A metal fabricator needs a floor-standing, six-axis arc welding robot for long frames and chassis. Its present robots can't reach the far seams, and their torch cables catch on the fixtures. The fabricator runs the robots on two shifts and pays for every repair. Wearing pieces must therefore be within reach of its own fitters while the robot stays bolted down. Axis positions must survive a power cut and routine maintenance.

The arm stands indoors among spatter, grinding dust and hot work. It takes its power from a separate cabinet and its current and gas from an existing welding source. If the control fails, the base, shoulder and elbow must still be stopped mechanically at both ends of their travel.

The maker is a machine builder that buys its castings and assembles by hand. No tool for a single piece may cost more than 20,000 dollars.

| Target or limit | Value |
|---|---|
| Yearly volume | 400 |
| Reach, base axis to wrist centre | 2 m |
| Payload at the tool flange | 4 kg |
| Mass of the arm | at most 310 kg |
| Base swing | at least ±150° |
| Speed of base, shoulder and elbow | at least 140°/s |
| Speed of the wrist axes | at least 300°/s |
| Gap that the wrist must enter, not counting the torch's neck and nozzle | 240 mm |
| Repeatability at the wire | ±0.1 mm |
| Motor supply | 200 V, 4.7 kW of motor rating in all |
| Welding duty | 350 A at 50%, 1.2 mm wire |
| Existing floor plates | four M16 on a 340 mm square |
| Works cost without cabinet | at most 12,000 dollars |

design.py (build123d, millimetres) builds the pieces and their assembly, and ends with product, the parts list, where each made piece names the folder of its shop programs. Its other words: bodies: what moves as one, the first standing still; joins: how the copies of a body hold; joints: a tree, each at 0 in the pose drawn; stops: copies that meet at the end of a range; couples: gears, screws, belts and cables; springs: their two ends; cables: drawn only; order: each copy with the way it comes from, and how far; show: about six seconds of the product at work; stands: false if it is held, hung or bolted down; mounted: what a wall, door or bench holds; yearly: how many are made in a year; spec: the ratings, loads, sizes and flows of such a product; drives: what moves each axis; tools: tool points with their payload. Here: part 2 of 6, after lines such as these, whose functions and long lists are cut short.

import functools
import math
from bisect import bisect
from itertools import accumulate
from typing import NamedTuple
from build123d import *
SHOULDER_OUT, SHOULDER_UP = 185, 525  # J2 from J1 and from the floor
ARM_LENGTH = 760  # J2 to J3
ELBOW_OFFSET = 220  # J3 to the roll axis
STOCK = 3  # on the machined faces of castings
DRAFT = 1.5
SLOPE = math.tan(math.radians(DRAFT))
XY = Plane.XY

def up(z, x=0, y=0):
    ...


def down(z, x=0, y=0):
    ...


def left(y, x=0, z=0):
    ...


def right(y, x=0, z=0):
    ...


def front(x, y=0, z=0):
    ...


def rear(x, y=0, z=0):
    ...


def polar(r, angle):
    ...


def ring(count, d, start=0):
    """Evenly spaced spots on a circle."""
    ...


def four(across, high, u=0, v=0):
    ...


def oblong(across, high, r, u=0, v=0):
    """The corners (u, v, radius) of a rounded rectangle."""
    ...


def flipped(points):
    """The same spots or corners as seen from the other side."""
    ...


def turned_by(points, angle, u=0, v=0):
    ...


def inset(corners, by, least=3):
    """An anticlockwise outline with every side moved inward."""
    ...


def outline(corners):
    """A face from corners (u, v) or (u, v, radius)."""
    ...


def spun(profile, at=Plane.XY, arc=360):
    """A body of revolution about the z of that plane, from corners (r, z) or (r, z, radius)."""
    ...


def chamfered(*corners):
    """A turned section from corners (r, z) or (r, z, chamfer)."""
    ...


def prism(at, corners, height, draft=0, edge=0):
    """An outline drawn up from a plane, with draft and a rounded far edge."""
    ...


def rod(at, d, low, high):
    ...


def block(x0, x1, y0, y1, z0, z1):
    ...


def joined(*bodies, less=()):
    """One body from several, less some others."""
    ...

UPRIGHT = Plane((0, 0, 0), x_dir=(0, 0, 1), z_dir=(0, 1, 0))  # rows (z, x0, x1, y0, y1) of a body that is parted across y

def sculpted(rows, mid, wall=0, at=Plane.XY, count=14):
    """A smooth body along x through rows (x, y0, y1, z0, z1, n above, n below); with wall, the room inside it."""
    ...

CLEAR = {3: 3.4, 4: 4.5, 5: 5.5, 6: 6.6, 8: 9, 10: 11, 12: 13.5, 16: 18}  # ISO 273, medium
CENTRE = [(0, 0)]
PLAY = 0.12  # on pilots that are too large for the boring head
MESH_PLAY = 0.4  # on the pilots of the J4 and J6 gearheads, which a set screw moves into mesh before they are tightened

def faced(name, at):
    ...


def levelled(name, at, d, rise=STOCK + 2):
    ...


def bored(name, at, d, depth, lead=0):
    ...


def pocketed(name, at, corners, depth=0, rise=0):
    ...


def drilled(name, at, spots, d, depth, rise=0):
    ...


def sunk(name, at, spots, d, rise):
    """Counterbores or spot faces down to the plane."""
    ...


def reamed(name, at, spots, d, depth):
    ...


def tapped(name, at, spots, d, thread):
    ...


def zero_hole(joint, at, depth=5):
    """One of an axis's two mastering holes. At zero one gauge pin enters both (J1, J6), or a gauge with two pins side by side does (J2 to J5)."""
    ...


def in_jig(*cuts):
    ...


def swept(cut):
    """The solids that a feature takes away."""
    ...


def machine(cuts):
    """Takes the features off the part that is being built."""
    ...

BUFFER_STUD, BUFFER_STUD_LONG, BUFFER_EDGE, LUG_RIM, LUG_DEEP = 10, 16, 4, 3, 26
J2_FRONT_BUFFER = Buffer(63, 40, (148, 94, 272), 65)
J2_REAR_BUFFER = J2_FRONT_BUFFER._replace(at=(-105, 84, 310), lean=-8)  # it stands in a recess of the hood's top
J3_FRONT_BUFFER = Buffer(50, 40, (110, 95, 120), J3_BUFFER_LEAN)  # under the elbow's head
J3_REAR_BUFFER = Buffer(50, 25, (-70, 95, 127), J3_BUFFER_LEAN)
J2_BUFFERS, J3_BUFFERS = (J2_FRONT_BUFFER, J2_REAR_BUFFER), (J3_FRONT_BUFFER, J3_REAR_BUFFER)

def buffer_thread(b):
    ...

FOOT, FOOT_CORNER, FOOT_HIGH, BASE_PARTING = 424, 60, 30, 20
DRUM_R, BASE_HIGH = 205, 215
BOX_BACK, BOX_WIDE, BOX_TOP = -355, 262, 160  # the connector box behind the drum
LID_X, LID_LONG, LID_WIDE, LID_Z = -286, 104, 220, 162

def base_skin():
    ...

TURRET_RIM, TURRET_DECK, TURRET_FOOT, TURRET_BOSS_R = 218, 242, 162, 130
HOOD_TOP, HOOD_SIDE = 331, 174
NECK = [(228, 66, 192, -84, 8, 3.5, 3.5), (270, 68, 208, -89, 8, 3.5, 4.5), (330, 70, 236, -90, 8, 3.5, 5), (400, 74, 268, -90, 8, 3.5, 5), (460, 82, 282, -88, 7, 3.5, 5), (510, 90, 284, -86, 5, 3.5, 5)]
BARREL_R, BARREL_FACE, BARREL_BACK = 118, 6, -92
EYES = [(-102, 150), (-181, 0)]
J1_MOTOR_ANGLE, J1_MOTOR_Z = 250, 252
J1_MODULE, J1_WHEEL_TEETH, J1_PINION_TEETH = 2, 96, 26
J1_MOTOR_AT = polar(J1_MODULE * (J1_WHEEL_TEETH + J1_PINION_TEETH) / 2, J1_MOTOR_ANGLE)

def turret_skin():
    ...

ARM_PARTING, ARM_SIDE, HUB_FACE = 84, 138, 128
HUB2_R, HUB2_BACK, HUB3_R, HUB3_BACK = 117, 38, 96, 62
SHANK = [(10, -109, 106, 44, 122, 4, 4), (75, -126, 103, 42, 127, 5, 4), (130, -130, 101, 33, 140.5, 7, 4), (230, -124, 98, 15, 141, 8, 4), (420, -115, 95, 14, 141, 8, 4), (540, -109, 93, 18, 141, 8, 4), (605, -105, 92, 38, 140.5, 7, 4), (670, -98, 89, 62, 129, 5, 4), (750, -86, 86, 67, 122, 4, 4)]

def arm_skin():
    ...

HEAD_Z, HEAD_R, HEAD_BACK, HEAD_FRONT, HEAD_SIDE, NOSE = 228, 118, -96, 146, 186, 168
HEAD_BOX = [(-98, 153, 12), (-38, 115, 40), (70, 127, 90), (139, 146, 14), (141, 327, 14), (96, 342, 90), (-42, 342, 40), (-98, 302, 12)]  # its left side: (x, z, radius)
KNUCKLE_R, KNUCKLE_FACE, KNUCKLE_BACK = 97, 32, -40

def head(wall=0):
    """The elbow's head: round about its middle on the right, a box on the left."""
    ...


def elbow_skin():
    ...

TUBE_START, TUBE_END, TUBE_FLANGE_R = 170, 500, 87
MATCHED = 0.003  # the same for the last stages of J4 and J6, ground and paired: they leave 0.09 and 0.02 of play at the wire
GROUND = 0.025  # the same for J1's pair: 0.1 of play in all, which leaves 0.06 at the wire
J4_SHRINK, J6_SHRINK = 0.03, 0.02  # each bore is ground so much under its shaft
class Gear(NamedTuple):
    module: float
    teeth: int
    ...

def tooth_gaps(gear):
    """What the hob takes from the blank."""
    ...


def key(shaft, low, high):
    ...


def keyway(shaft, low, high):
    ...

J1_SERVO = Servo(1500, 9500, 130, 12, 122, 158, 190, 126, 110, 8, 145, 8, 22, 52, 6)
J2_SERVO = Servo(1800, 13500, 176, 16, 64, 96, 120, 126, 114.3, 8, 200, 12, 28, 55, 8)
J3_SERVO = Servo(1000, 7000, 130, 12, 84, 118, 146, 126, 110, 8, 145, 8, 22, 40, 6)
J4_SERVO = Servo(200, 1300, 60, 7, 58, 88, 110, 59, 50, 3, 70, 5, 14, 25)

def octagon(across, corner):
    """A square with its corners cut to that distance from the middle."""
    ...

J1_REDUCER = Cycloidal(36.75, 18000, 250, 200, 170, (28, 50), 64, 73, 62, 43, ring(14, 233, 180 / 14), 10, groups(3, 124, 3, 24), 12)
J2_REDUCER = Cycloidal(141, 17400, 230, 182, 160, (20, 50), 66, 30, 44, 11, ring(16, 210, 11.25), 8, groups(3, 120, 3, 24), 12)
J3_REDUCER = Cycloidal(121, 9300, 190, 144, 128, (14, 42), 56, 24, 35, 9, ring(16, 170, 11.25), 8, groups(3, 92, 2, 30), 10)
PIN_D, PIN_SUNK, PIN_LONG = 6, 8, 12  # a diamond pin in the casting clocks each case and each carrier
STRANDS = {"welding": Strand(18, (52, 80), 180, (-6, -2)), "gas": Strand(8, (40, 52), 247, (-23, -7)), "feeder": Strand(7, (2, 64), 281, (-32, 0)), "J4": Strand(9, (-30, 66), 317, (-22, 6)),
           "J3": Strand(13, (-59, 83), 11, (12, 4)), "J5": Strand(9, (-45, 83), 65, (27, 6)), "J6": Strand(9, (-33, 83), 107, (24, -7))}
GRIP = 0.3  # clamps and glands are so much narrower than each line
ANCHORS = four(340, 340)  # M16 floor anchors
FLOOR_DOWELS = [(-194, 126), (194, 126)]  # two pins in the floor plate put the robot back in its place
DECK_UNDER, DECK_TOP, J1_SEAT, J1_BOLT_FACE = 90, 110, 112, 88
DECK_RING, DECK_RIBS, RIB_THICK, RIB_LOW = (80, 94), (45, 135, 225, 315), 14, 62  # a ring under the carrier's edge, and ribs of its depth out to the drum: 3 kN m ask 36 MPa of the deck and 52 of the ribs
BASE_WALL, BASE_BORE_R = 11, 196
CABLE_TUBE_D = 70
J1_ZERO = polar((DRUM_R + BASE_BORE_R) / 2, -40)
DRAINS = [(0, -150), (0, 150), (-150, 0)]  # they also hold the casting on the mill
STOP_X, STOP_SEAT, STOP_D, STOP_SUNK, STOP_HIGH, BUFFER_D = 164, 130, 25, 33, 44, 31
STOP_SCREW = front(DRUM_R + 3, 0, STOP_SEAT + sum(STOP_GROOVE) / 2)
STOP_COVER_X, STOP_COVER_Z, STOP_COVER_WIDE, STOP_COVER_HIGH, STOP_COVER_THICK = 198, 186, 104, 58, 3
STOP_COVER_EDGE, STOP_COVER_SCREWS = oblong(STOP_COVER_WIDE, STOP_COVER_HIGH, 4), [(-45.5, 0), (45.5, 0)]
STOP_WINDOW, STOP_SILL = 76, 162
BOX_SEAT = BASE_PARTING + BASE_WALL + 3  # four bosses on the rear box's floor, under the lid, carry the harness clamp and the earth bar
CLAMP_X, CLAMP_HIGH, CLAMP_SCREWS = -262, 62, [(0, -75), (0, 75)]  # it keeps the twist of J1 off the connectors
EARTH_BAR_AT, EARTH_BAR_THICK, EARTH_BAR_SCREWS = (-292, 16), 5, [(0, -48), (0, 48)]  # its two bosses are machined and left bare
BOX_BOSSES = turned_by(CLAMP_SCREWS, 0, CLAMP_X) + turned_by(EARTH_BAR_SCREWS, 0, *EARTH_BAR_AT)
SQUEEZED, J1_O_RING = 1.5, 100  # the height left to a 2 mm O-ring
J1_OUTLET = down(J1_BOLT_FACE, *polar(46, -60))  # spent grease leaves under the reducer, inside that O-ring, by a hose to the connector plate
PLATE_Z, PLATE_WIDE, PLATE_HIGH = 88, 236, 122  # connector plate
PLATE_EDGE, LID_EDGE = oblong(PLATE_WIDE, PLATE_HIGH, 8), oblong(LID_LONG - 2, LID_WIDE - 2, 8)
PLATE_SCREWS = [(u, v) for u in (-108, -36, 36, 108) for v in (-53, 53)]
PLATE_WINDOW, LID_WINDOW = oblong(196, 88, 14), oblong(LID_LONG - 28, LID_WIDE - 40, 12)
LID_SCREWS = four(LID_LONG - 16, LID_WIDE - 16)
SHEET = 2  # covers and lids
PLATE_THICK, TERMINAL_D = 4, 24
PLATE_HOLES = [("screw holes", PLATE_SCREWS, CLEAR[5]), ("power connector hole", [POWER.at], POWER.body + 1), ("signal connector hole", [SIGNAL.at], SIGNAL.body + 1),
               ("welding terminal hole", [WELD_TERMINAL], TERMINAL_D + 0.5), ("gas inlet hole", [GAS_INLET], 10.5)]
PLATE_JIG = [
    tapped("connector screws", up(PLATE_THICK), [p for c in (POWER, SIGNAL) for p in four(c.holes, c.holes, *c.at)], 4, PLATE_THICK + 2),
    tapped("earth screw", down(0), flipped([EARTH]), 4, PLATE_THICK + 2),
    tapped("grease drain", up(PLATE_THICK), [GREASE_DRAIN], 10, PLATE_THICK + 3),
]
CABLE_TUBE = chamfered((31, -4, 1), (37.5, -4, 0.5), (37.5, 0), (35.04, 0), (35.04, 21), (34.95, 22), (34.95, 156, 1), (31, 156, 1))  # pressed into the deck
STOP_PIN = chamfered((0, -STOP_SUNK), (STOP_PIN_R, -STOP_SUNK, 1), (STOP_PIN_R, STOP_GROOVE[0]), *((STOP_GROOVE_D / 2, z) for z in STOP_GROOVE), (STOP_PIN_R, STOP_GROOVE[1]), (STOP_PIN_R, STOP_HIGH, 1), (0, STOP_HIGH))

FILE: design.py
@functools.cache
def base_pattern():
    """The outside, with the well in which the J1 reducer stands."""
    top = BASE_HIGH + STOCK + 1
    boss = J1_SEAT + 4 + STOCK
    with BuildPart() as well:
        add(spun([(0, boss), (96, boss, 4), (100, DECK_TOP, 8), (BASE_BORE_R - 3.5, DECK_TOP, 8), (BASE_BORE_R, top), (0, top)]))
        add(prism(up(DECK_TOP - 1, STOP_X + 10), oblong(76, 80, 8), STOP_SEAT + STOCK - DECK_TOP + 1, 8), mode=Mode.SUBTRACT)
    with BuildPart() as outside:
        add(base_skin())
        add(well.part, mode=Mode.SUBTRACT)
    return outside.part


@functools.cache
def base_room():
    """The cable room under the deck and in the rear box, with its three openings."""
    floor, ceiling = BASE_PARTING + BASE_WALL, BOX_TOP - BASE_WALL
    box_long = -150 - BOX_BACK - 16
    with BuildPart() as box:
        add(prism(up(floor), oblong(box_long, BOX_WIDE - 2 * BASE_WALL, 10, -150 - box_long / 2), ceiling - floor, DRAFT, 6))
        add(rod(up(0), 2 * DRUM_R + 4, DECK_UNDER - 1, BASE_HIGH), mode=Mode.SUBTRACT)
    with BuildPart() as room:
        face = J1_BOLT_FACE - STOCK
        inside, outside = DECK_RING
        add(spun([(0, -STOCK - 1), (BASE_BORE_R + 3, -STOCK - 1), (BASE_BORE_R + 1, DECK_UNDER, 8), (outside + 2, DECK_UNDER, 10), (outside, RIB_LOW, 4), (inside, RIB_LOW, 4), (inside - 1, face, 2), (31, face), (30, J1_SEAT + 8), (0, J1_SEAT + 8)]))
        add(box.part)
        rib = [(-RIB_THICK / 2, RIB_LOW + 1, 4), (RIB_THICK / 2, RIB_LOW + 1, 4), (RIB_THICK / 2 + 1, DECK_UNDER + 2), (-RIB_THICK / 2 - 1, DECK_UNDER + 2)]
        for angle in DECK_RIBS:
            add(Rot(0, 0, angle) * prism(front(inside + 6), rib, BASE_BORE_R - inside), mode=Mode.SUBTRACT)
        add(prism(down(DECK_UNDER + 2, STOP_X + 8), oblong(72, 70, 6), DECK_UNDER + 2 - face, 5), mode=Mode.SUBTRACT)  # under the stop
        for x, y in BOX_BOSSES:
            add(spun([(0, floor - 1), (9, floor - 1), (8.5, BOX_SEAT + STOCK), (0, BOX_SEAT + STOCK)], up(0, x, y)), mode=Mode.SUBTRACT)
        add(prism(rear(BOX_BACK + 24, 0, PLATE_Z), PLATE_WINDOW, 32))
        add(prism(up(ceiling - 8, LID_X), LID_WINDOW, LID_Z + STOCK - ceiling + 9))
    return room.part


BASE_CUTS = [
    faced("foot", down(0)),
    levelled("face for the carrier bolts", down(J1_BOLT_FACE), 2 * DECK_RING[0] - 6),
    bored("cable tube bore", down(J1_BOLT_FACE), CABLE_TUBE_D, J1_SEAT - J1_BOLT_FACE + 1, 1),
    drilled("anchor holes", down(0), ANCHORS, CLEAR[16], FOOT_HIGH + 1),
    reamed("floor dowels", down(0), FLOOR_DOWELS, 10, 16),
    tapped("J1 grease outlet", J1_OUTLET, CENTRE, 8, 11)._replace(depth=J1_SEAT - J1_BOLT_FACE),
    levelled("rim", up(BASE_HIGH), 2 * DRUM_R + 8),
    levelled("reducer boss", up(J1_SEAT + 4), 200),
    bored("carrier pilot", up(J1_SEAT + 4), J1_REDUCER.output, 4, 0.5),
    bored("O-ring recess", up(J1_SEAT), J1_O_RING + 4, SQUEEZED),
    drilled("carrier bolts", up(J1_SEAT), J1_REDUCER.carrier_holes, CLEAR[12], J1_SEAT - J1_BOLT_FACE + 1),
    reamed("carrier dowel", up(J1_SEAT), J1_REDUCER.carrier_pin, PIN_D, PIN_SUNK),
    zero_hole("J1", up(BASE_HIGH, *J1_ZERO)),
    levelled("stop seat", up(STOP_SEAT, STOP_X), BUFFER_D + 6),
    bored("stop pin", up(STOP_SEAT, STOP_X), STOP_D, STOP_SUNK, 1),
    drilled("vent under the stop pin", up(STOP_SEAT - STOP_SUNK, STOP_X), CENTRE, 6.6, 13),
    pocketed("stop cover seat", up(STOP_COVER_Z - STOP_COVER_HIGH / 2 - 1, STOP_COVER_X + 12), oblong(24, STOP_COVER_WIDE + 44, 10.5), rise=STOP_COVER_HIGH + 2),
    pocketed("stop window", up(STOP_SILL, STOP_COVER_X - 3), oblong(32, STOP_WINDOW, 10.5), rise=BASE_HIGH - STOP_SILL + 1),
    sunk("seats of clamp and earth bar", up(BOX_SEAT), BOX_BOSSES, 20, STOCK + 1),
    sunk("anchor faces", up(FOOT_HIGH - 2), ANCHORS, 36, 4),
    pocketed("lid seat", up(LID_Z, LID_X), oblong(LID_LONG + 12, LID_WIDE + 12, 10.5), rise=STOCK + 1),
    tapped("lid screws", up(LID_Z, LID_X), LID_SCREWS, 4, 9),
]
BASE_BACK = faced("connector face", rear(BOX_BACK))
BASE_FIRST = [drilled("drain holes", up(DECK_TOP), DRAINS, 6.6, DECK_TOP - DECK_UNDER + 2)]
BASE_JIG = [tapped("connector plate screws", rear(BOX_BACK, 0, PLATE_Z), PLATE_SCREWS, 5, 10),
            *in_jig(tapped("clamp screws", up(BOX_SEAT, CLAMP_X), CLAMP_SCREWS, 6, 16), tapped("earth bar screws", up(BOX_SEAT, *EARTH_BAR_AT), EARTH_BAR_SCREWS, 5, 16),
                    tapped("stop cover screws", front(STOP_COVER_X, 0, STOP_COVER_Z), STOP_COVER_SCREWS, 6, 11), tapped("stop pin screw", STOP_SCREW, CENTRE, 8, 36))]


def make_base():
    with BuildPart() as base:
        add(base_pattern())
        add(base_room(), mode=Mode.SUBTRACT)
        machine([*BASE_FIRST, *BASE_CUTS, BASE_BACK, *BASE_JIG])
    return base.part


def make_cable_tube():
    with BuildPart() as tube:
        add(spun(CABLE_TUBE))
    return tube.part


def make_stop_pin():
    with BuildPart() as pin:
        add(spun(STOP_PIN))
    return pin.part


def make_connector_plate():
    with BuildPart() as plate:
        add(prism(XY, PLATE_EDGE, PLATE_THICK))
        for _, spots, d in PLATE_HOLES:
            with Locations(*spots):
                Hole(d / 2)
        machine(PLATE_JIG)
    return plate.part


def make_box_lid():
    with BuildPart() as lid:
        add(prism(XY, LID_EDGE, SHEET))
        with Locations(*LID_SCREWS):
            Hole(CLEAR[4] / 2)
    return lid.part


# ---------------------------------------------------------------- J1 gearing and turret
J1_WHEEL_Z, J1_CEILING = 200, 220
J1_WHEEL, J1_PINION = Gear(J1_MODULE, J1_WHEEL_TEETH, 0, 16, GROUND), Gear(J1_MODULE, J1_PINION_TEETH, 0, 18, GROUND)
J1_WHEEL_SCREWS, J1_WHEEL_WEB, J1_WHEEL_BORE = ring(6, 104), 9, 84
J1_WHEEL_SECTION = chamfered((J1_WHEEL_BORE / 2, 0, 0.5), (J1_WHEEL.r, 0), (J1_WHEEL.r, J1_WHEEL.high), (86, J1_WHEEL.high), (82, J1_WHEEL_WEB), (J1_WHEEL_BORE / 2, J1_WHEEL_WEB, 0.5))
J1_WHEEL_CUTS = [drilled("screw holes", up(J1_WHEEL_WEB), J1_WHEEL_SCREWS, CLEAR[6], J1_WHEEL_WEB + 1)]
J1_PINION_SECTION = chamfered((J1_SERVO.shaft / 2, 0, 0.5), (J1_PINION.r, 0), (J1_PINION.r, J1_PINION.high), (19, J1_PINION.high), (19, 30, 1), (J1_SERVO.shaft / 2, 30, 0.5))
J1_BEARING, J1_SEAL = (80, 100, 10), (70, 85, 8)  # 6816
J1_SHOULDER_BORE, J1_RELIEF = 94, 1  # the turret's shoulder touches that bearing's outer ring only
J1_SLEEVE_CUTS = [tapped("wheel screws", up(J1_WHEEL_Z - J1_SEAT), J1_WHEEL_SCREWS, 6, 9)._replace(depth=9)]


def make_j1_sleeve():
    """The J1 reducer's input: a hollow centre gear with a flange for the wheel."""
    c, wheel, top = J1_REDUCER, J1_WHEEL_Z - J1_SEAT, J1_CEILING - J1_SEAT
    with BuildPart() as part:
        add(spun(chamfered((36.5, c.long - 10), (40, c.long - 10), (40, c.long + 1), (c.input_r, c.long + 1), (c.input_r, wheel - 9), (60, wheel - 9), (60, wheel), (J1_WHEEL_BORE / 2 - 0.01, wheel), (J1_WHEEL_BORE / 2 - 0.01, top, 0.5), (40, top), (40, top + 10, 0.5), (36.5, top + 10))))
        machine(J1_SLEEVE_CUTS)
    return part.part


def gear_wheel(section, gear, cuts=(), keyed=0):
    with BuildPart() as wheel:
        add(spun(section))
        add(tooth_gaps(gear), mode=Mode.SUBTRACT)
        if keyed:
            add(keyway(keyed, -1, 40), mode=Mode.SUBTRACT)
        machine(cuts)
    return wheel.part


def make_j1_wheel():
    return gear_wheel(J1_WHEEL_SECTION, J1_WHEEL, J1_WHEEL_CUTS)


def make_j1_pinion():
    return gear_wheel(J1_PINION_SECTION, J1_PINION, keyed=J1_SERVO.shaft)


TURRET_WALL, MOTOR_WALL = 10, 16
J2_OUTPUT = BARREL_FACE + J2_REDUCER.flange[1]
HATCH_X, HATCH_Z, HATCH_LONG, HATCH_HIGH = 27, 284, 140, 74  # the cover on the hood's side
HATCH_EDGE, HATCH_WINDOW, HATCH_SCREWS = oblong(HATCH_LONG, HATCH_HIGH, 6), oblong(HATCH_LONG - 36, HATCH_HIGH - 20, 10), four(HATCH_LONG - 18, HATCH_HIGH - 16)
CONDUIT_D, CONDUIT_FOOT, EYE_SEAT = 46, (58, 126), HOOD_TOP - 6
GLAND_D, GLAND_SEAT, GLAND_LEAN, GLAND_HEADING = 64, HOOD_TOP - 5, 30, 60  # the lower conduit leans outward, clear of the arm when that swings back
GLAND_WAY = Plane((0, 0, -5), x_dir=(*polar(1, GLAND_HEADING), 0)) * Rot(0, GLAND_LEAN, 0)
OUTLET_D = 44  # a motor's plug passes it, and a split grommet closes it
NECK_OUTLET, LEADS_ABREAST = right(-87, 136, 298), {"J1": -9, "J2": 9}  # the J1 and J2 leads leave here
FILLER = up(J1_MOTOR_Z, *polar(95, 202))  # the J1 grease filler, beside the motor and over the wheel's teeth
BUFFER_RECESS = oblong(122, 88, 9, -23, -4)  # the rear buffer's recess is open behind, so that it drains
BUFFER_WALL, FRONT_PAD, REAR_PAD = 12, oblong(110, 110, 20), oblong(156, 116, 32, -24, -4)  # pads inside the hood keep that wall under both seats
J2_GREASE = Plane((SHOULDER_OUT, -40, SHOULDER_UP + BARREL_R - 0.8))


@functools.cache
def turret_rooms():
    """The gear chamber with the cable room in hood and neck; and the J2 grease chamber."""
    floor, ceiling = TURRET_DECK + 2, HOOD_TOP - 4 - TURRET_WALL
    low = [(172, 4, 30), (150, 98, 40), (97, 162, 8), (-46, 162, 10), (-84, 118, 20), (-140, 56, 20), (-146, 8, 3), (80, -70, 3), (140, -60, 10)]
    high = [(118, 4, 30), (108, 98, 40), (93, 162, 8), (-46, 162, 10), (-84, 118, 20), (-140, 56, 20), (-146, 8, 3), (80, -70, 3), (106, -60, 10)]
    with BuildPart() as neck:
        add(sculpted(NECK, -40, TURRET_WALL + 1, UPRIGHT, 10))
        add(rod(left(0, SHOULDER_OUT, SHOULDER_UP), 2 * BARREL_R - 6, -200, 200), mode=Mode.SUBTRACT)
        add(block(0, 400, -200, 200, 0, floor + 4), mode=Mode.SUBTRACT)
    with BuildPart() as room:
        loft([up(floor) * outline(low), up(ceiling) * outline(high)], ruled=True)
        add(prism(J2_FRONT_BUFFER.seat.offset(-BUFFER_WALL), FRONT_PAD, 40), mode=Mode.SUBTRACT)
        add(rod(J2_FRONT_BUFFER.seat, 30, -110, 0), mode=Mode.SUBTRACT)  # a strut from that buffer to the deck
        add(prism(J2_REAR_BUFFER.seat.offset(-BUFFER_WALL), REAR_PAD, 40), mode=Mode.SUBTRACT)
        add(neck.part)
        add(prism(left(150, HATCH_X, HATCH_Z), HATCH_WINDOW, 32))
        bore = J1_REDUCER.pilot / 2 - STOCK
        add(spun([(0, TURRET_FOOT - 2 * STOCK), (bore, TURRET_FOOT - 2 * STOCK), (bore, J1_CEILING - STOCK, 3), (33, J1_CEILING - STOCK), (33, floor + 2), (0, floor + 2)]))
        add(rod(up(0, *J1_MOTOR_AT), 56, 193, J1_MOTOR_Z - 8))
    bore, wall = J2_REDUCER.pilot / 2 - STOCK, BARREL_BACK + MOTOR_WALL
    chamber = spun([(0, BARREL_BACK - STOCK - 1), (54, BARREL_BACK - STOCK - 1), (54, wall), (bore, wall, 12), (bore, BARREL_FACE + STOCK + 1), (0, BARREL_FACE + STOCK + 1)], left(0, SHOULDER_OUT, SHOULDER_UP))
    return room.part, chamber


J1_MOTOR_SEAT = up(J1_MOTOR_Z, *J1_MOTOR_AT)
J2_CASE_SEAT, J2_MOTOR_SEAT = left(BARREL_FACE, SHOULDER_OUT, SHOULDER_UP), right(BARREL_BACK, SHOULDER_OUT, SHOULDER_UP)
BUFFER_SHOULDER = Plane(Location(J2_FRONT_BUFFER.seat) * Location(left(-J2_FRONT_BUFFER.d / 2 - 2 * LUG_RIM)))  # the front buffer's seat is cut from the left, with the side of the mill
TURRET_FIRST = [drilled("clamping holes", up(TURRET_DECK - 2), [(-158, -72), (92, -150), (-62, 186)], 6.6, 32, 4)]
TURRET_CUTS = [
    faced("reducer face", down(TURRET_FOOT)),
    bored("gear chamber and case pilot", down(TURRET_FOOT), J1_REDUCER.pilot + PLAY, J1_CEILING - TURRET_FOOT, 1),
    bored("bearing seat", down(J1_CEILING), J1_BEARING[1], J1_BEARING[2], 0.5),
    bored("relief for the inner ring", down(J1_CEILING + J1_BEARING[2]), J1_SHOULDER_BORE, J1_RELIEF),
    bored("seal seat", down(J1_CEILING + J1_BEARING[2] + J1_RELIEF), J1_SEAL[1], J1_SEAL[2], 0.5),
    bored("way for the cable tube", down(J1_CEILING + 19), CABLE_TUBE_D + 4, 8),
    tapped("J1 case bolts", down(TURRET_FOOT), flipped(turned_by(J1_REDUCER.case_holes, J1_MOTOR_ANGLE)), 10, 21),
    reamed("J1 case dowel", down(TURRET_FOOT), flipped(turned_by(J1_REDUCER.case_pin, J1_MOTOR_ANGLE)), PIN_D, PIN_SUNK),
    pocketed("J1 motor seat", J1_MOTOR_SEAT, turned_by(oblong(146, 136, 14, 5), J1_MOTOR_ANGLE), rise=10),
    bored("J1 motor pilot", J1_MOTOR_SEAT, J1_SERVO.pilot, J1_SERVO.pilot_long + 1, 1),
    bored("pinion pocket", J1_MOTOR_SEAT.offset(-J1_SERVO.pilot_long - 1), 62, 53),
    tapped("J1 motor bolts", J1_MOTOR_SEAT, turned_by(J1_SERVO.holes, J1_MOTOR_ANGLE), 8, 15),
    sunk("filler face", FILLER, CENTRE, 18, 9),
    levelled("gland seat", up(GLAND_SEAT, *CONDUIT_FOOT), GLAND_D + 8),
    bored("conduit hole", up(GLAND_SEAT, *CONDUIT_FOOT), GLAND_D, 13),
    sunk("eye bolt faces", up(EYE_SEAT), EYES, 32, 7),
    tapped("eye bolts", up(EYE_SEAT), EYES, 12, 23),
    pocketed("rear buffer seat", J2_REAR_BUFFER.seat, BUFFER_RECESS, rise=30),
    levelled("J2 reducer face", J2_CASE_SEAT, 2 * BARREL_R + 4),
    bored("J2 case pilot", J2_CASE_SEAT, J2_REDUCER.pilot + PLAY, 20, 1),
    tapped("J2 case bolts", J2_CASE_SEAT, J2_REDUCER.case_holes, 8, 16),
    reamed("J2 case dowel", J2_CASE_SEAT, J2_REDUCER.case_pin, PIN_D, PIN_SUNK),
    pocketed("cover seat", left(HOOD_SIDE, HATCH_X, HATCH_Z + 6), oblong(HATCH_LONG + 44, HATCH_HIGH + 18, 10.5), rise=6),
    tapped("cover screws", left(HOOD_SIDE, HATCH_X, HATCH_Z), HATCH_SCREWS, 5, 9),
    pocketed("front buffer seat", BUFFER_SHOULDER, oblong(J2_FRONT_BUFFER.d + 23, 24, 10.5, 0, -12), rise=J2_FRONT_BUFFER.d + 4 * LUG_RIM),
    levelled("J2 motor face", J2_MOTOR_SEAT, 2 * BARREL_R + 4),
    bored("J2 motor pilot", J2_MOTOR_SEAT, J2_SERVO.pilot, MOTOR_WALL + 1, 1),
    tapped("J2 motor bolts", J2_MOTOR_SEAT, J2_SERVO.holes, 12, 22),
    levelled("grommet seat", NECK_OUTLET, OUTLET_D + 8),
    bored("outlet for the motor leads", NECK_OUTLET, OUTLET_D, 12),
]

TURRET_JIG = in_jig(tapped("filler", FILLER, CENTRE, 10, 13)._replace(depth=J1_MOTOR_Z - J1_CEILING + 1), *map(buffer_thread, J2_BUFFERS), tapped("J2 grease plug", J2_GREASE, CENTRE, 10, 13)._replace(depth=34),
              zero_hole("J1", down(TURRET_RIM - 1, *J1_ZERO), 20), zero_hole("J2", front(SHOULDER_OUT + BARREL_R, -10, SHOULDER_UP)))


def make_turret():
    with BuildPart() as turret:
        add(turret_skin())
        add(turret_rooms(), mode=Mode.SUBTRACT)
        machine([*TURRET_FIRST, *TURRET_CUTS, *TURRET_JIG])
    return turret.part


def flat_cover(corners, screws, size, thick=SHEET):
    with BuildPart() as cover:
        add(prism(XY, corners, thick))
        with Locations(*screws):
            Hole(CLEAR[size] / 2)
    return cover.part


def make_stop_cover():
    return flat_cover(STOP_COVER_EDGE, STOP_COVER_SCREWS, 6, STOP_COVER_THICK)


def make_turret_cover():
    return flat_cover(HATCH_EDGE, HATCH_SCREWS, 5)


# ---------------------------------------------------------------- lower arm
ARM_WALL = 11
LANDINGS = [(98, 214), (-119, 320)]  # (x, z) where the flanks meet the J2 buffers
ARM_RIB, ARM_RIB_DEEP, ARM_RIBS_APART = 8, 60, 36  # two ribs back each of them
J3_OUTPUT = KNUCKLE_FACE + J3_REDUCER.flange[1]
HUB2_BOLT_FACE, HUB3_BOLT_FACE = J2_OUTPUT + 24, J3_OUTPUT + 20
ARM_WINDOWS = [oblong(66, 140, 30, 0, -150), oblong(66, 160, 30, 0, -600)]  # the conduits sink into them
CHANNEL_FROM, CHANNEL_TO, CHANNEL_WIDE, CHANNEL_HIGH = 146, 582, 136, 37  # the cable cover
CHANNEL_POSTS = [(x, -z) for x in (-46, 46) for z in (180, 364, 548)]
CONDUIT_Y, SADDLES, SADDLE_SCREWS = 152, (CHANNEL_FROM - 9, CHANNEL_TO + 9), [(-43, 0), (43, 0)]
ARM_CLAMP_Z, ARM_CLAMP_HIGH, ARM_CLAMP_SCREWS = 330, 28, [(-47, 0), (47, 0)]
HUB_PLUG_SEAT = HUB_FACE - 7  # grease that has passed the reducer leaves through the middle of each hub
HUB_O_RING, SPRING_WASHERS = 36, {"J2": (13, 20, 2), "J3": (10.5, 18, 1.6)}  # they spread the carrier bolts' load on the aluminium
HUBS = [(J2_REDUCER, 0, HUB2_R, HUB2_BACK, J2_OUTPUT, HUB2_BOLT_FACE), (J3_REDUCER, ARM_LENGTH, HUB3_R, HUB3_BACK, J3_OUTPUT, HUB3_BOLT_FACE)]


@functools.cache
def arm_pattern():
    """The outside, with the recesses that take the reducers."""
    with BuildPart() as outside:
        add(arm_skin())
        for c, z, _, back, output, _ in HUBS:
            add(spun([(0, back - 20), (c.pilot / 2 + 1, back - 20), (c.pilot / 2 - 1, output - 4 - STOCK, 3), (0, output - 4 - STOCK)], left(0, 0, z)), mode=Mode.SUBTRACT)
    return outside.part


@functools.cache
def arm_room():
    with BuildPart() as room:
        add(sculpted(SHANK, ARM_PARTING, ARM_WALL, UPRIGHT, 26))
        rib = [(y, -ARM_RIB / 2 - SLOPE * abs(y - ARM_PARTING)) for y in (0, ARM_PARTING, ARM_SIDE)]
        add([prism(front(x - ARM_RIB_DEEP, 0, z + side * ARM_RIBS_APART / 2), rib + flipped(rib), 2 * ARM_RIB_DEEP) for x, z in LANDINGS for side in (-1, 1)], mode=Mode.SUBTRACT)
        fillet(room.edges(Select.NEW), ARM_RIB / 2)
        for c, z, r, back, _, face in HUBS:
            add(spun([(0, 0), (r + 12, 0), (r + 12, back + ARM_WALL), (r - 14, back + ARM_WALL + 6), (r - 20, face + 4), (18, face + 4), (18, HUB_FACE), (0, HUB_FACE)], left(0, 0, z)), mode=Mode.SUBTRACT)
        for c, z, r, back, _, face in HUBS:
            add(spun([(14, face + 2, 3), (r - 16, face + 2, 8), (r - 16, HUB_FACE - 9, 10), (14, HUB_FACE - 9, 3)], left(0, 0, z)))
        for window in ARM_WINDOWS:
            add(prism(left(108), window, ARM_SIDE + 6 - 108))
    return room.part


def hub_cuts(joint, c, z, r, back, output, face):
    return [
        levelled(f"{joint} hub face", right(back, 0, z), 2 * r + 8, 12),
        bored(f"room for the {joint} reducer's case", right(back, 0, z), c.pilot + 4, output - 4 - back),
        bored(f"{joint} carrier pilot", right(output - 4, 0, z), c.output, 4, 0.5),
        bored(f"{joint} O-ring recess", right(output, 0, z), HUB_O_RING + 4, SQUEEZED),
        sunk(f"{joint} bolt wells", left(face, 0, z), c.carrier_holes, SPRING_WASHERS[joint][1] + 1, HUB_FACE - face + 1),
        sunk(f"{joint} grease outlet", left(HUB_PLUG_SEAT, 0, z), CENTRE, 19, HUB_FACE - HUB_PLUG_SEAT + 1),
    ]


ARM_CUTS = [faced("cover face", left(ARM_SIDE)), *hub_cuts("J2", *HUBS[0]), *hub_cuts("J3", *HUBS[1])]
ARM_JIG = in_jig(tapped("cover posts", left(ARM_SIDE), CHANNEL_POSTS, 5, 12), tapped("saddle screws", left(ARM_SIDE), [(x, -z) for z in SADDLES for x, _ in SADDLE_SCREWS], 5, 12),
           *(drilled("carrier bolts", right(output, 0, z), c.carrier_holes, CLEAR[c.carrier_bolt], face - output + 1) for c, z, _, _, output, face in HUBS),
           *(reamed(f"{joint} carrier dowel", right(output, 0, z), c.carrier_pin, PIN_D, PIN_SUNK) for joint, (c, z, _, _, output, _) in zip(("J2", "J3"), HUBS)),
           *(zero_hole(joint, front(r - 1, back + 8, z)) for joint, (_, z, r, back, _, _) in zip(("J2", "J3"), HUBS)),
           *(tapped("grease outlet", left(HUB_PLUG_SEAT, 0, z), CENTRE, 10, 13)._replace(depth=HUB_PLUG_SEAT - output) for _, z, _, _, output, _ in HUBS),
           tapped("clamp screws", left(ARM_SIDE, 0, ARM_CLAMP_Z), ARM_CLAMP_SCREWS, 5, 12))


def make_lower_arm():
    with BuildPart() as arm:
        add(arm_pattern())
        add(arm_room(), mode=Mode.SUBTRACT)
        machine(ARM_CUTS + ARM_JIG)
    return arm.part


def bent(path, thick, radius):
    """The section of a sheet whose left face follows a path through right-angled bends."""
    points, near, far = [Vector(*p) for p in path], [], []
    for k, p in enumerate(points):
        ways = [(b - a).normalized() for a, b in zip(points[max(k - 1, 0):k + 1], points[max(k - 1, 0) + 1:k + 2])]
        turn = ways[0].cross(ways[-1]).Z
        q = p + sum((Vector(w.Y, -w.X) for w in ways), Vector()) * thick
        near.append((p.X, p.Y, 0 if not turn else radius + thick * (turn < 0)))
        far.append((q.X, q.Y, 0 if not turn else radius + thick * (turn > 0)))
    return far + near[::-1]


CHANNEL_PATH = [(CHANNEL_WIDE / 2 - SHEET, 0.5 - CHANNEL_HIGH), (CHANNEL_WIDE / 2 - SHEET, 0), (SHEET - CHANNEL_WIDE / 2, 0), (SHEET - CHANNEL_WIDE / 2, 0.5 - CHANNEL_HIGH)]


def make_arm_cover():
    with BuildPart() as cover:
        add(prism(right(-CHANNEL_FROM), bent(CHANNEL_PATH, SHEET, SHEET), CHANNEL_TO - CHANNEL_FROM))
        with Locations(*CHANNEL_POSTS):
            Hole(CLEAR[5] / 2)
    return cover.part


def make_saddle():
    """Conduit saddle, on z = 0. Its rubber liner grips the conduit, and is drawn as a part of it."""
    middle, r = CONDUIT_Y - ARM_SIDE, CONDUIT_D / 2 - 0.2
    arch = [(-51, 0), (-r, 0), (-r, middle + r, r), (r, middle + r, r), (r, 0), (51, 0), (51, 6), (r + 4, 6, 4), (r + 4, middle + r + 4, r + 4), (-r - 4, middle + r + 4, r + 4), (-r - 4, 6, 4), (-51, 6)]
    return joined(prism(right(7), arch, 14), less=[rod(up(0, *p), CLEAR[5], -1, 7) for p in SADDLE_SCREWS])


def make_arm_clamp():
    """It is the one grip on each line between the base and the elbow. Its halves and its insert are drawn as one."""
    return joined(prism(XY, oblong(108, 20, 3), ARM_CLAMP_HIGH),
                  less=[*(rod(left(0, s.on_arm[0], ARM_CLAMP_HIGH / 2 + s.on_arm[1]), s.d - GRIP, -10, 10) for s in STRANDS.values()), *(rod(up(0, *p), CLEAR[5], 0, ARM_CLAMP_HIGH) for p in ARM_CLAMP_SCREWS)])


POST_CUTS = [tapped("top", up(CHANNEL_HIGH), CENTRE, 5, 12)]


def make_post():
    """Hexagon spacer M5, male and female."""
    return joined(prism(XY, ring(6, 9.2), CHANNEL_HIGH), rod(XY, 5, -8, 0), less=swept(POST_CUTS[0]))


# ---------------------------------------------------------------- elbow, with the J4 drive and the wire feeder
ELBOW_WALL = 10
J4_BEARING, J4_INNER_SCREWS, J4_OUTER_SCREWS = (80, 165, 22), ring(10, 97, 18), ring(10, 148, 18)  # crossed roller bearing RU124
J4_SEAT, J4_WALL_FRONT, J4_WALL_BACK, J4_SEAL = NOSE - J4_BEARING[2], 106, 86, (60, 75, 8)
J4_WHEEL, J4_PINION, J4_GEARHEAD_RATIO = Gear(1.5, 81, 110, 126, MATCHED), Gear(1.5, 39, 0, 18, MATCHED), 50
J4_DRIVE_Y = J4_WHEEL.module * (J4_WHEEL.teeth + J4_PINION.teeth) / 2
J4_GEARHEAD_SCREWS, J4_GEARHEAD_LONG, J4_PILOT, J4_SHAFT, J4_PINION_X = ring(4, 78), 50, 63, 16, J4_WHEEL.low - 1
J4_PILOT_LONG, J4_POCKET, J4_BOSS_R = 22, 44, 47  # the pinion's pocket ends short of the bearing's screw holes
J4_DOWEL, J4_BOLTS = J4_INNER_SCREWS[:1], J4_INNER_SCREWS[1:]  # the dowel lines up wheel, inner ring and tube
PASSAGE = 52  # for the torch cable and the wrist's leads
J4_SPIGOT_R = J4_BEARING[0] / 2 + 0.005  # k5: the wheel stays in its bearing until the forearm is bolted on
J4_WHEEL_SECTION = chamfered((PASSAGE / 2, J4_WALL_BACK + 6, 1), (J4_SEAL[0] / 2, J4_WALL_BACK + 6, 1), (J4_SEAL[0] / 2, J4_WHEEL.low), (J4_WHEEL.r, J4_WHEEL.low), (J4_WHEEL.r, J4_WHEEL.high), (56, J4_WHEEL.high), (56, J4_SEAT, 0.5), (J4_SPIGOT_R, J4_SEAT), (J4_SPIGOT_R, J4_SEAT + 5, 0.5), (PASSAGE / 2, J4_SEAT + 5, 1))
J4_WHEEL_CUTS = [tapped("forearm bolts", up(J4_SEAT), J4_BOLTS, 5, 13), reamed("forearm dowel", up(J4_SEAT), J4_DOWEL, 5, 8)]
J4_PINION_SECTION = chamfered(((J4_SHAFT - J4_SHRINK) / 2, 0, 0.5), (J4_PINION.r, 0), (J4_PINION.r, J4_PINION.high), ((J4_SHAFT - J4_SHRINK) / 2, J4_PINION.high, 0.5))
ELBOW_COVER = inset(HEAD_BOX, 2)
ELBOW_COVER_SCREWS = [(-87, 162), (-30, 126), (62, 136), (129, 154), (131, 317), (60, 333), (-38, 332), (-89, 294)]
ELBOW_INLET = down(115, 14, CONDUIT_Y)  # the upper conduit enters here
BACK_WINDOW, BACK_SCREWS = oblong(184, 116, 30, 58, 0), [(166, -42), (166, 56), (-50, -28), (-50, 40), (60, 72)]  # (y, z) from the roll axis
ELBOW_OUTLET = right(4 - HEAD_R, 0, HEAD_Z)  # for the J3 lead
GUIDE_D, GUIDE_BORE, LEAD_SEATS = 31, 27, {"J5": (19.5, -5), "J6": (19.5, 5)}  # the torch cable runs in the guides, the wrist's leads lie outside them
GUIDE_SEAT, GUIDE_FLANGE, GUIDE_END, GUIDE_SCREWS = J4_WALL_BACK + 2, 8, 200, [(0, -43), (0, 43)]
J3_GREASE = Plane(Vector(1, 0, -1).normalized() * KNUCKLE_R, z_dir=(1, 0, -1))
J4_GREASE = Plane((HEAD_FRONT - 3, 58, 318), z_dir=(1, 0, 0))
J4_DUCT = Plane((126, 0, ELBOW_OFFSET), z_dir=(0, J4_GREASE.origin.Y, J4_GREASE.origin.Z - ELBOW_OFFSET))  # cored, from that plug to the gears
J4_OUTLET = right(-108, 120, ELBOW_OFFSET)  # for spent grease, across from the pinion


def roll(x, y=0):
    return front(x, y, ELBOW_OFFSET)


@functools.cache
def elbow_rooms():
    """The room in the head with the J4 gear chamber; and the J3 grease chamber."""
    with BuildPart() as room:
        add(head(ELBOW_WALL))
        add(block(-200, HEAD_BACK + 13, -200, 200, 0, 400), mode=Mode.SUBTRACT)
        add(spun([(0, GUIDE_SEAT), (51, GUIDE_SEAT, 6), (73, GUIDE_SEAT + 8, 6), (80, J4_WALL_FRONT, 20), (88, HEAD_FRONT), (0, HEAD_FRONT)], roll(0)), mode=Mode.SUBTRACT)
        add(spun([(0, J4_WALL_BACK - STOCK), (J4_BOSS_R, J4_WALL_BACK - STOCK, 3), (J4_BOSS_R, J4_WHEEL.low, 10), (42, HEAD_FRONT), (0, HEAD_FRONT)], roll(0, J4_DRIVE_Y)), mode=Mode.SUBTRACT)
        add(rod(J4_DUCT, 32, 70, 140), mode=Mode.SUBTRACT)
        add(prism(J4_OUTLET.offset(-40), oblong(40, 22, 10, 9), 50), mode=Mode.SUBTRACT)
        add(prism(J3_REAR_BUFFER.seat.offset(-LUG_DEEP), oblong(100, 190, 30, 0, -25), 2 * LUG_DEEP), mode=Mode.SUBTRACT)  # backs that buffer's seat
        add(rod(J3_FRONT_BUFFER.seat, 3 * BUFFER_STUD, -LUG_DEEP, 0), mode=Mode.SUBTRACT)  # a boss for the stud
        add(rod(J4_DUCT, 14, 58, 121))
        add(prism(right(HEAD_SIDE + STOCK + 1), inset(HEAD_BOX, 18), 24))
        add(prism(rear(HEAD_BACK + 18, 0, ELBOW_OFFSET), BACK_WINDOW, 25))
        add(spun([(0, J4_WALL_BACK - 4), (32, J4_WALL_BACK - 4), (32, J4_WALL_FRONT + STOCK), (64, J4_WALL_FRONT + STOCK), (64, J4_SEAT + STOCK), (79, J4_SEAT + STOCK), (79, NOSE + STOCK + 1), (0, NOSE + STOCK + 1)], roll(0)))
        add(rod(roll(0, J4_DRIVE_Y), J4_PILOT - 8, J4_WALL_BACK - 6, J4_WALL_BACK + J4_POCKET - STOCK))
    wall, pilot = KNUCKLE_BACK + MOTOR_WALL, J3_REDUCER.pilot / 2 - STOCK
    chamber = spun([(0, KNUCKLE_BACK - STOCK - 1), (52, KNUCKLE_BACK - STOCK - 1), (52, wall), (64, wall, 8), (64, 0), (pilot, 8), (pilot, KNUCKLE_FACE + STOCK + 1), (0, KNUCKLE_FACE + STOCK + 1)], left(0))
    return room.part, chamber


J4_GEARHEAD_SEAT = rear(J4_WALL_BACK, J4_DRIVE_Y, ELBOW_OFFSET)
ELBOW_CUTS = [
    faced("cover face", left(HEAD_SIDE)),
    tapped("cover screws", left(HEAD_SIDE), flipped(ELBOW_COVER_SCREWS), 4, 9),
    levelled("J3 reducer face", left(KNUCKLE_FACE), 2 * KNUCKLE_R + 1, 6),
    bored("J3 case pilot", left(KNUCKLE_FACE), J3_REDUCER.pilot, 16, 1),
    tapped("J3 case bolts", left(KNUCKLE_FACE), J3_REDUCER.case_holes, 8, 18),
    reamed("J3 case dowel", left(KNUCKLE_FACE), J3_REDUCER.case_pin, PIN_D, PIN_SUNK),
    levelled("J3 motor face", right(KNUCKLE_BACK), 176, 6),
    bored("J3 motor pilot", right(KNUCKLE_BACK), J3_SERVO.pilot, MOTOR_WALL + 1, 1),
    tapped("J3 motor bolts", right(KNUCKLE_BACK), J3_SERVO.holes, 8, 15),
    levelled("grommet seat", ELBOW_OUTLET, OUTLET_D + 8),
    bored("outlet for the J3 lead", ELBOW_OUTLET, OUTLET_D, 12),
    sunk("J4 grease outlet face", J4_OUTLET, CENTRE, 18, 8),
    tapped("J4 grease outlet", J4_OUTLET, CENTRE, 10, 13)._replace(depth=45),
    faced("nose", roll(NOSE)),
    bored("bearing seat", roll(NOSE), J4_BEARING[1] + PLAY, J4_BEARING[2], 1),
    bored("gear chamber", roll(J4_SEAT), 134, J4_SEAT - J4_WALL_FRONT),
    bored("seal seat", roll(J4_WALL_FRONT), J4_SEAL[1], J4_SEAL[2] + 1, 0.5),
    tapped("bearing screws", roll(J4_SEAT), J4_OUTER_SCREWS, 5, 11),
    sunk("J4 grease plug face", J4_GREASE, CENTRE, 25, 5),
    faced("rear face", rear(HEAD_BACK)),
    tapped("bracket screws", rear(HEAD_BACK, 0, ELBOW_OFFSET), flipped(BACK_SCREWS), 6, 16),
    levelled("gearhead seat", J4_GEARHEAD_SEAT, 92),
    bored("O-ring recess", J4_GEARHEAD_SEAT, J4_PILOT + 5.4, SQUEEZED),
    bored("gearhead pilot and pinion pocket", J4_GEARHEAD_SEAT.offset(-SQUEEZED), J4_PILOT + MESH_PLAY, J4_POCKET - SQUEEZED, 0.3),
    sunk("room for the pinion's screw", J4_GEARHEAD_SEAT.offset(-J4_POCKET - 3), CENTRE, 16, 3),
    tapped("gearhead screws", J4_GEARHEAD_SEAT, J4_GEARHEAD_SCREWS, 5, 11),
    *(levelled("buffer seat", b.seat, b.d + 3 * LUG_RIM, 14) for b in J3_BUFFERS),
    *map(buffer_thread, J3_BUFFERS),
]
ELBOW_JIG = in_jig(
    drilled("conduit hole", ELBOW_INLET, CENTRE, CONDUIT_D + 4, 30),
    tapped("mesh screw", left(J4_DRIVE_Y + J4_BOSS_R, J4_WALL_BACK + J4_PILOT_LONG - 4, ELBOW_OFFSET), CENTRE, 4, 17),
    tapped("guide screws", rear(GUIDE_SEAT, 0, ELBOW_OFFSET), GUIDE_SCREWS, 4, 10),
    zero_hole("J3", front(KNUCKLE_R - 0.5, 20)),
    zero_hole("J4", up(ELBOW_OFFSET + 92, NOSE - 10)),
    tapped("J3 grease plug", J3_GREASE, CENTRE, 10, 13)._replace(depth=36),
    tapped("J4 grease plug", J4_GREASE, CENTRE, 10, 16),
)


def make_elbow_housing():
    with BuildPart() as housing:
        add(elbow_skin())
        add(elbow_rooms(), mode=Mode.SUBTRACT)
        machine(ELBOW_CUTS + ELBOW_JIG)
    return housing.part


def make_elbow_cover():
    return flat_cover(ELBOW_COVER, ELBOW_COVER_SCREWS, 4)


def make_j4_wheel():
    return gear_wheel(J4_WHEEL_SECTION, J4_WHEEL, J4_WHEEL_CUTS)


def make_j4_pinion():
    return gear_wheel(J4_PINION_SECTION, J4_PINION, keyed=J4_SHAFT)


def make_j4_inner_ring():
    bore, _, wide = J4_BEARING
    return joined(spun([(bore / 2, 0), (57, 0), (57, 6), (62, wide / 2), (57, wide - 6), (57, wide), (bore / 2, wide)]), less=[rod(up(0, *p), CLEAR[5], 0, wide) for p in J4_INNER_SCREWS])


def make_j4_outer_ring():
    _, d, wide = J4_BEARING
    return joined(spun([(66, 0), (d / 2 - 0.01, 0), (d / 2 - 0.01, wide), (66, wide), (66, wide - 1), (57.1, wide - 1), (57.1, wide - 6), (62.1, wide / 2), (57.1, 6), (57.1, 1), (66, 1)]),
                  less=[rod(up(0, *p), size, z, wide) for p in J4_OUTER_SCREWS for size, z in ((CLEAR[5], 0), (9.5, wide - 6))])


# The J4 gearhead, bought whole; z runs from its flange to the motor.
J4_GEARHEAD_CUTS = [tapped("motor screws", up(J4_GEARHEAD_LONG), J4_SERVO.holes, 5, 10)._replace(depth=10)]
J4_SHAFT_END = J4_WALL_BACK - J4_PINION_X - J4_PINION.high + 0.5
J4_SHAFT_CUTS = [tapped("shaft end", down(J4_SHAFT_END), CENTRE, 5, 11)]


def make_j4_gearhead():
    top = J4_GEARHEAD_LONG
    with BuildPart() as case:
        add(spun(chamfered((0, -J4_PILOT_LONG), (J4_PILOT / 2 - 0.02, -J4_PILOT_LONG, 0.5), (J4_PILOT / 2 - 0.02, 0), (45, 0), (45, 8), (32, 8), (32, top - 10), (0, top - 10))))
        add(prism(up(top - 10), octagon(60, 40.5), 10))
        add(spun([(0, -J4_PILOT_LONG), (10.05, -J4_PILOT_LONG), (10.05, 2), (25, 2), (25, top), (0, top)]), mode=Mode.SUBTRACT)
        machine([drilled("flange", down(0), J4_GEARHEAD_SCREWS, CLEAR[5], 8), *J4_GEARHEAD_CUTS])
    return case.part


def make_j4_gearhead_output():
    """Output shaft and flexspline."""
    shoulder, r = J4_WALL_BACK - J4_PINION_X, J4_SHAFT / 2
    body = spun([(0, J4_SHAFT_END), (r, J4_SHAFT_END), (r, shoulder), (10, shoulder), (10, 2.2), (24.9, 2.2), (24.9, 34), (23.9, 34), (23.9, 8), (0, 8)])
    return joined(body, key(J4_SHAFT, J4_SHAFT_END + 1, shoulder - 1), less=swept(J4_SHAFT_CUTS[0]))


def make_j4_wave_generator():
    return joined(spun([(J4_SERVO.shaft / 2, 24), (23.8, 24), (23.8, 33), (13, 33), (13, 44), (J4_SERVO.shaft / 2, 44)]), less=[keyway(J4_SERVO.shaft, 23, 45)])


def cable_guide(at, foot, low, high, clips, cuts):
    """A tube for the torch cable on a foot; the wrist's two leads snap into seats beside it, at the clips."""
    with BuildPart() as guide:
        add([foot, rod(at, GUIDE_D, low, high)])
        for z in clips:
            add(prism(at.offset(z), oblong(14, 23, 2, 15.5), 12))
        add(spun([(0, low), (GUIDE_BORE / 2 + 1, low), (GUIDE_BORE / 2, low + 4), (GUIDE_BORE / 2, high - 4), (GUIDE_BORE / 2 + 1, high), (0, high)], at), mode=Mode.SUBTRACT)
        for name, (u, v) in LEAD_SEATS.items():
            with BuildSketch(at.offset(low)) as seat:
                with Locations((u, v)):
                    Circle((STRANDS[name].d - GRIP) / 2)
                    Rectangle(10, 0.8 * STRANDS[name].d, align=(Align.MIN, Align.CENTER))
            extrude(seat.sketch, high - low, mode=Mode.SUBTRACT)
        machine(cuts)
    return guide.part


def make_elbow_guide():
    """It stands still in the bore of J4, so that nothing rubs on the turning steel."""
    low = GUIDE_SEAT - GUIDE_FLANGE
    return cable_guide(XY, prism(up(low), oblong(45, 98, 10), GUIDE_FLANGE), low, GUIDE_END, [GUIDE_END - 16], [drilled("screw holes", up(GUIDE_SEAT), GUIDE_SCREWS, CLEAR[4], GUIDE_FLANGE)])


BRACKET_THICK, BRACKET_BEND, SHELF_Z, SHELF_END, SHELF_Y = 5, 5, 142, -358, (-62, 46)
SHELF_TAPER = [(-140, SHELF_Y[1]), (SHELF_END, 12)]  # its left edge clears the lower arm while the J3 buffer gives
BRACKET_UPRIGHT = [(SHELF_Y[0], 154), (178, 154, 8), (178, 302, 8), (-20, 302, 40), (SHELF_Y[0], 262, 30)]  # (y, z)
BRACKET_HOLES = [((0, ELBOW_OFFSET), 44), ((20, 178), 21), ((52, 178), 22)]  # torch cable, welding cable, lead and hose
FEEDER_SCREWS, HANGER_SCREWS = four(68, 56, -181, -8), [(x, y) for x in (-348, -240) for y in (-48, -8)]
PAD_THICK, BUSH_D, BUSH_FLANGE, FEEDER_MOTOR_AT = 6, 9, 3, (-284, 12)  # pad and bushes keep the live feeder off the arm
FEEDER_WASHER = (6.4, 17, 3)  # DIN 7349; the screws are tightened to 3 N m, which presses each bush with 15 MPa
FEEDER_CUTS = [tapped("feet", down(SHELF_Z + PAD_THICK), flipped(FEEDER_SCREWS), 6, 15)]
HANGER_X, HANGER_Y, HANGER_WIDE, HANGER_DEEP, HANGER_LONG = -294, -28, 86, 66, 66
HANGER_PATH = [(-64, 0), (-HANGER_WIDE / 2, 0), (-HANGER_WIDE / 2, -HANGER_DEEP), (HANGER_WIDE / 2, -HANGER_DEEP), (HANGER_WIDE / 2, 0), (64, 0)]
VALVE_SCREWS = [(-16, 0), (16, 0)]
VALVE_PORT_X, VALVE_PORT_Y, VALVE_PORT_Z = 31, -22, 14  # an elbow at each end of the valve points to the right, away from the lower arm
VALVE_CUTS = [tapped("feet", down(0), VALVE_SCREWS, 4, 8)]
BRACKET_JIG = [tapped("hanger screws", up(SHELF_Z), HANGER_SCREWS, 5, BRACKET_THICK + 2)]


def make_feeder_bracket():
    """It closes the back of the elbow, and its tongue carries the feeder."""
    back = HEAD_BACK - BRACKET_THICK
    with BuildPart() as bracket:
        add(prism(front(back), BRACKET_UPRIGHT, BRACKET_THICK))
        add(prism(right(SHELF_Y[1]), bent([(SHELF_END, SHELF_Z), (back, SHELF_Z), (back, BRACKET_UPRIGHT[0][1])], BRACKET_THICK, BRACKET_BEND), SHELF_Y[1] - SHELF_Y[0]))
        add(prism(up(SHELF_Z - BRACKET_THICK), [*SHELF_TAPER, (SHELF_END, SHELF_Y[1])], BRACKET_THICK), mode=Mode.SUBTRACT)
        machine([drilled("screws", front(HEAD_BACK, 0, ELBOW_OFFSET), BACK_SCREWS, CLEAR[6], BRACKET_THICK), drilled("feeder screws", up(SHELF_Z), FEEDER_SCREWS, BUSH_D, BRACKET_THICK), *BRACKET_JIG])
        machine([drilled("cable ways", front(HEAD_BACK), [spot], d, BRACKET_THICK) for spot, d in BRACKET_HOLES])
    return bracket.part


PAD = oblong(104, 78, 8, -181, -8)


def make_feeder_pad():
    return flat_cover(PAD, FEEDER_SCREWS, 6, PAD_THICK)


def make_insulating_bush():
    return spun([(3.1, -BRACKET_THICK + 0.3), (BUSH_D / 2 - 0.2, -BRACKET_THICK + 0.3), (BUSH_D / 2 - 0.2, 0), (11, 0), (11, BUSH_FLANGE), (3.1, BUSH_FLANGE)])


def make_valve_hanger():
    with BuildPart() as hanger:
        add(prism(right(HANGER_LONG / 2), bent(HANGER_PATH, SHEET, SHEET), HANGER_LONG))
        machine([drilled("screws", up(0), [(x - HANGER_X, y - HANGER_Y) for x, y in HANGER_SCREWS], CLEAR[5], SHEET), drilled("valve screws", up(-HANGER_DEEP), VALVE_SCREWS, CLEAR[4], SHEET)])
    return hanger.part


def make_gas_valve():
    elbows = [rod(left(0, x, VALVE_PORT_Z), 12, VALVE_PORT_Y, 7) for x in (-VALVE_PORT_X, VALVE_PORT_X)]
    return joined(prism(XY, oblong(48, 28, 3), 24), rod(XY, 30, 24, 58), rod(front(0, 0, VALVE_PORT_Z), 10, -VALVE_PORT_X, VALVE_PORT_X), *elbows, less=swept(VALVE_CUTS[0]))


def make_feeder():
    """Four-roll feed unit with its upright motor, worm gearbox, outlet nose and wire inlet."""
    floor = SHELF_Z + PAD_THICK
    with BuildPart() as feeder:
        add(prism(up(floor), oblong(126, 84, 8, -183, -8), 104, edge=6))
        add(rod(roll(0), 38, -121, -104))
        add(prism(up(floor + 12, *FEEDER_MOTOR_AT), oblong(84, 76, 22, 3), 74, edge=8))
        add(rod(roll(0, -38), 16, -275, -244))
        for x in (-208, -158):  # the pressure knobs
            add(rod(up(0, x, -20), 20, floor + 104, floor + 138))
        add(spun([(0, 0), (37, 0), (37, 12), (35, 12), (35, 136), (37, 136), (37, 162, 8), (0, 162)], up(floor + 86, *FEEDER_MOTOR_AT)))
        machine(FEEDER_CUTS)
    return feeder.part


# ---------------------------------------------------------------- forearm
TUBE_SCREWS, TUBE_SPIGOT, TUBE_FLANGE, TUBE_BORE = ring(8, 162, 22.5), 136, 12, 64  # a driver of 12 clears the tube for 280 behind these bolts
BEAM_DOWEL = [(0, 79)]
FOREARM_GUIDE_AT, FOREARM_GUIDE_X, FOREARM_GUIDE_END, TUBE_MOUTH_R = (-12, -6), TUBE_END - TUBE_FLANGE / 2, 696, 60
GUIDE_BEAD = (GUIDE_D + 2, 4)  # on that end; it keeps the mouth's boot on

TUBE_SEAT_R, TUBE_RELIEF = 55, 4  # the face for the bearing bolts, inside the root
TUBE_ROOT = chamfered((TUBE_BORE / 2, NOSE + TUBE_FLANGE), (TUBE_BORE / 2, NOSE - 4, 1), (J4_BEARING[0] / 2 - 0.015, NOSE - 4, 0.5), (J4_BEARING[0] / 2 - 0.015, NOSE), (56, NOSE), (58, TUBE_START), (95, TUBE_START))
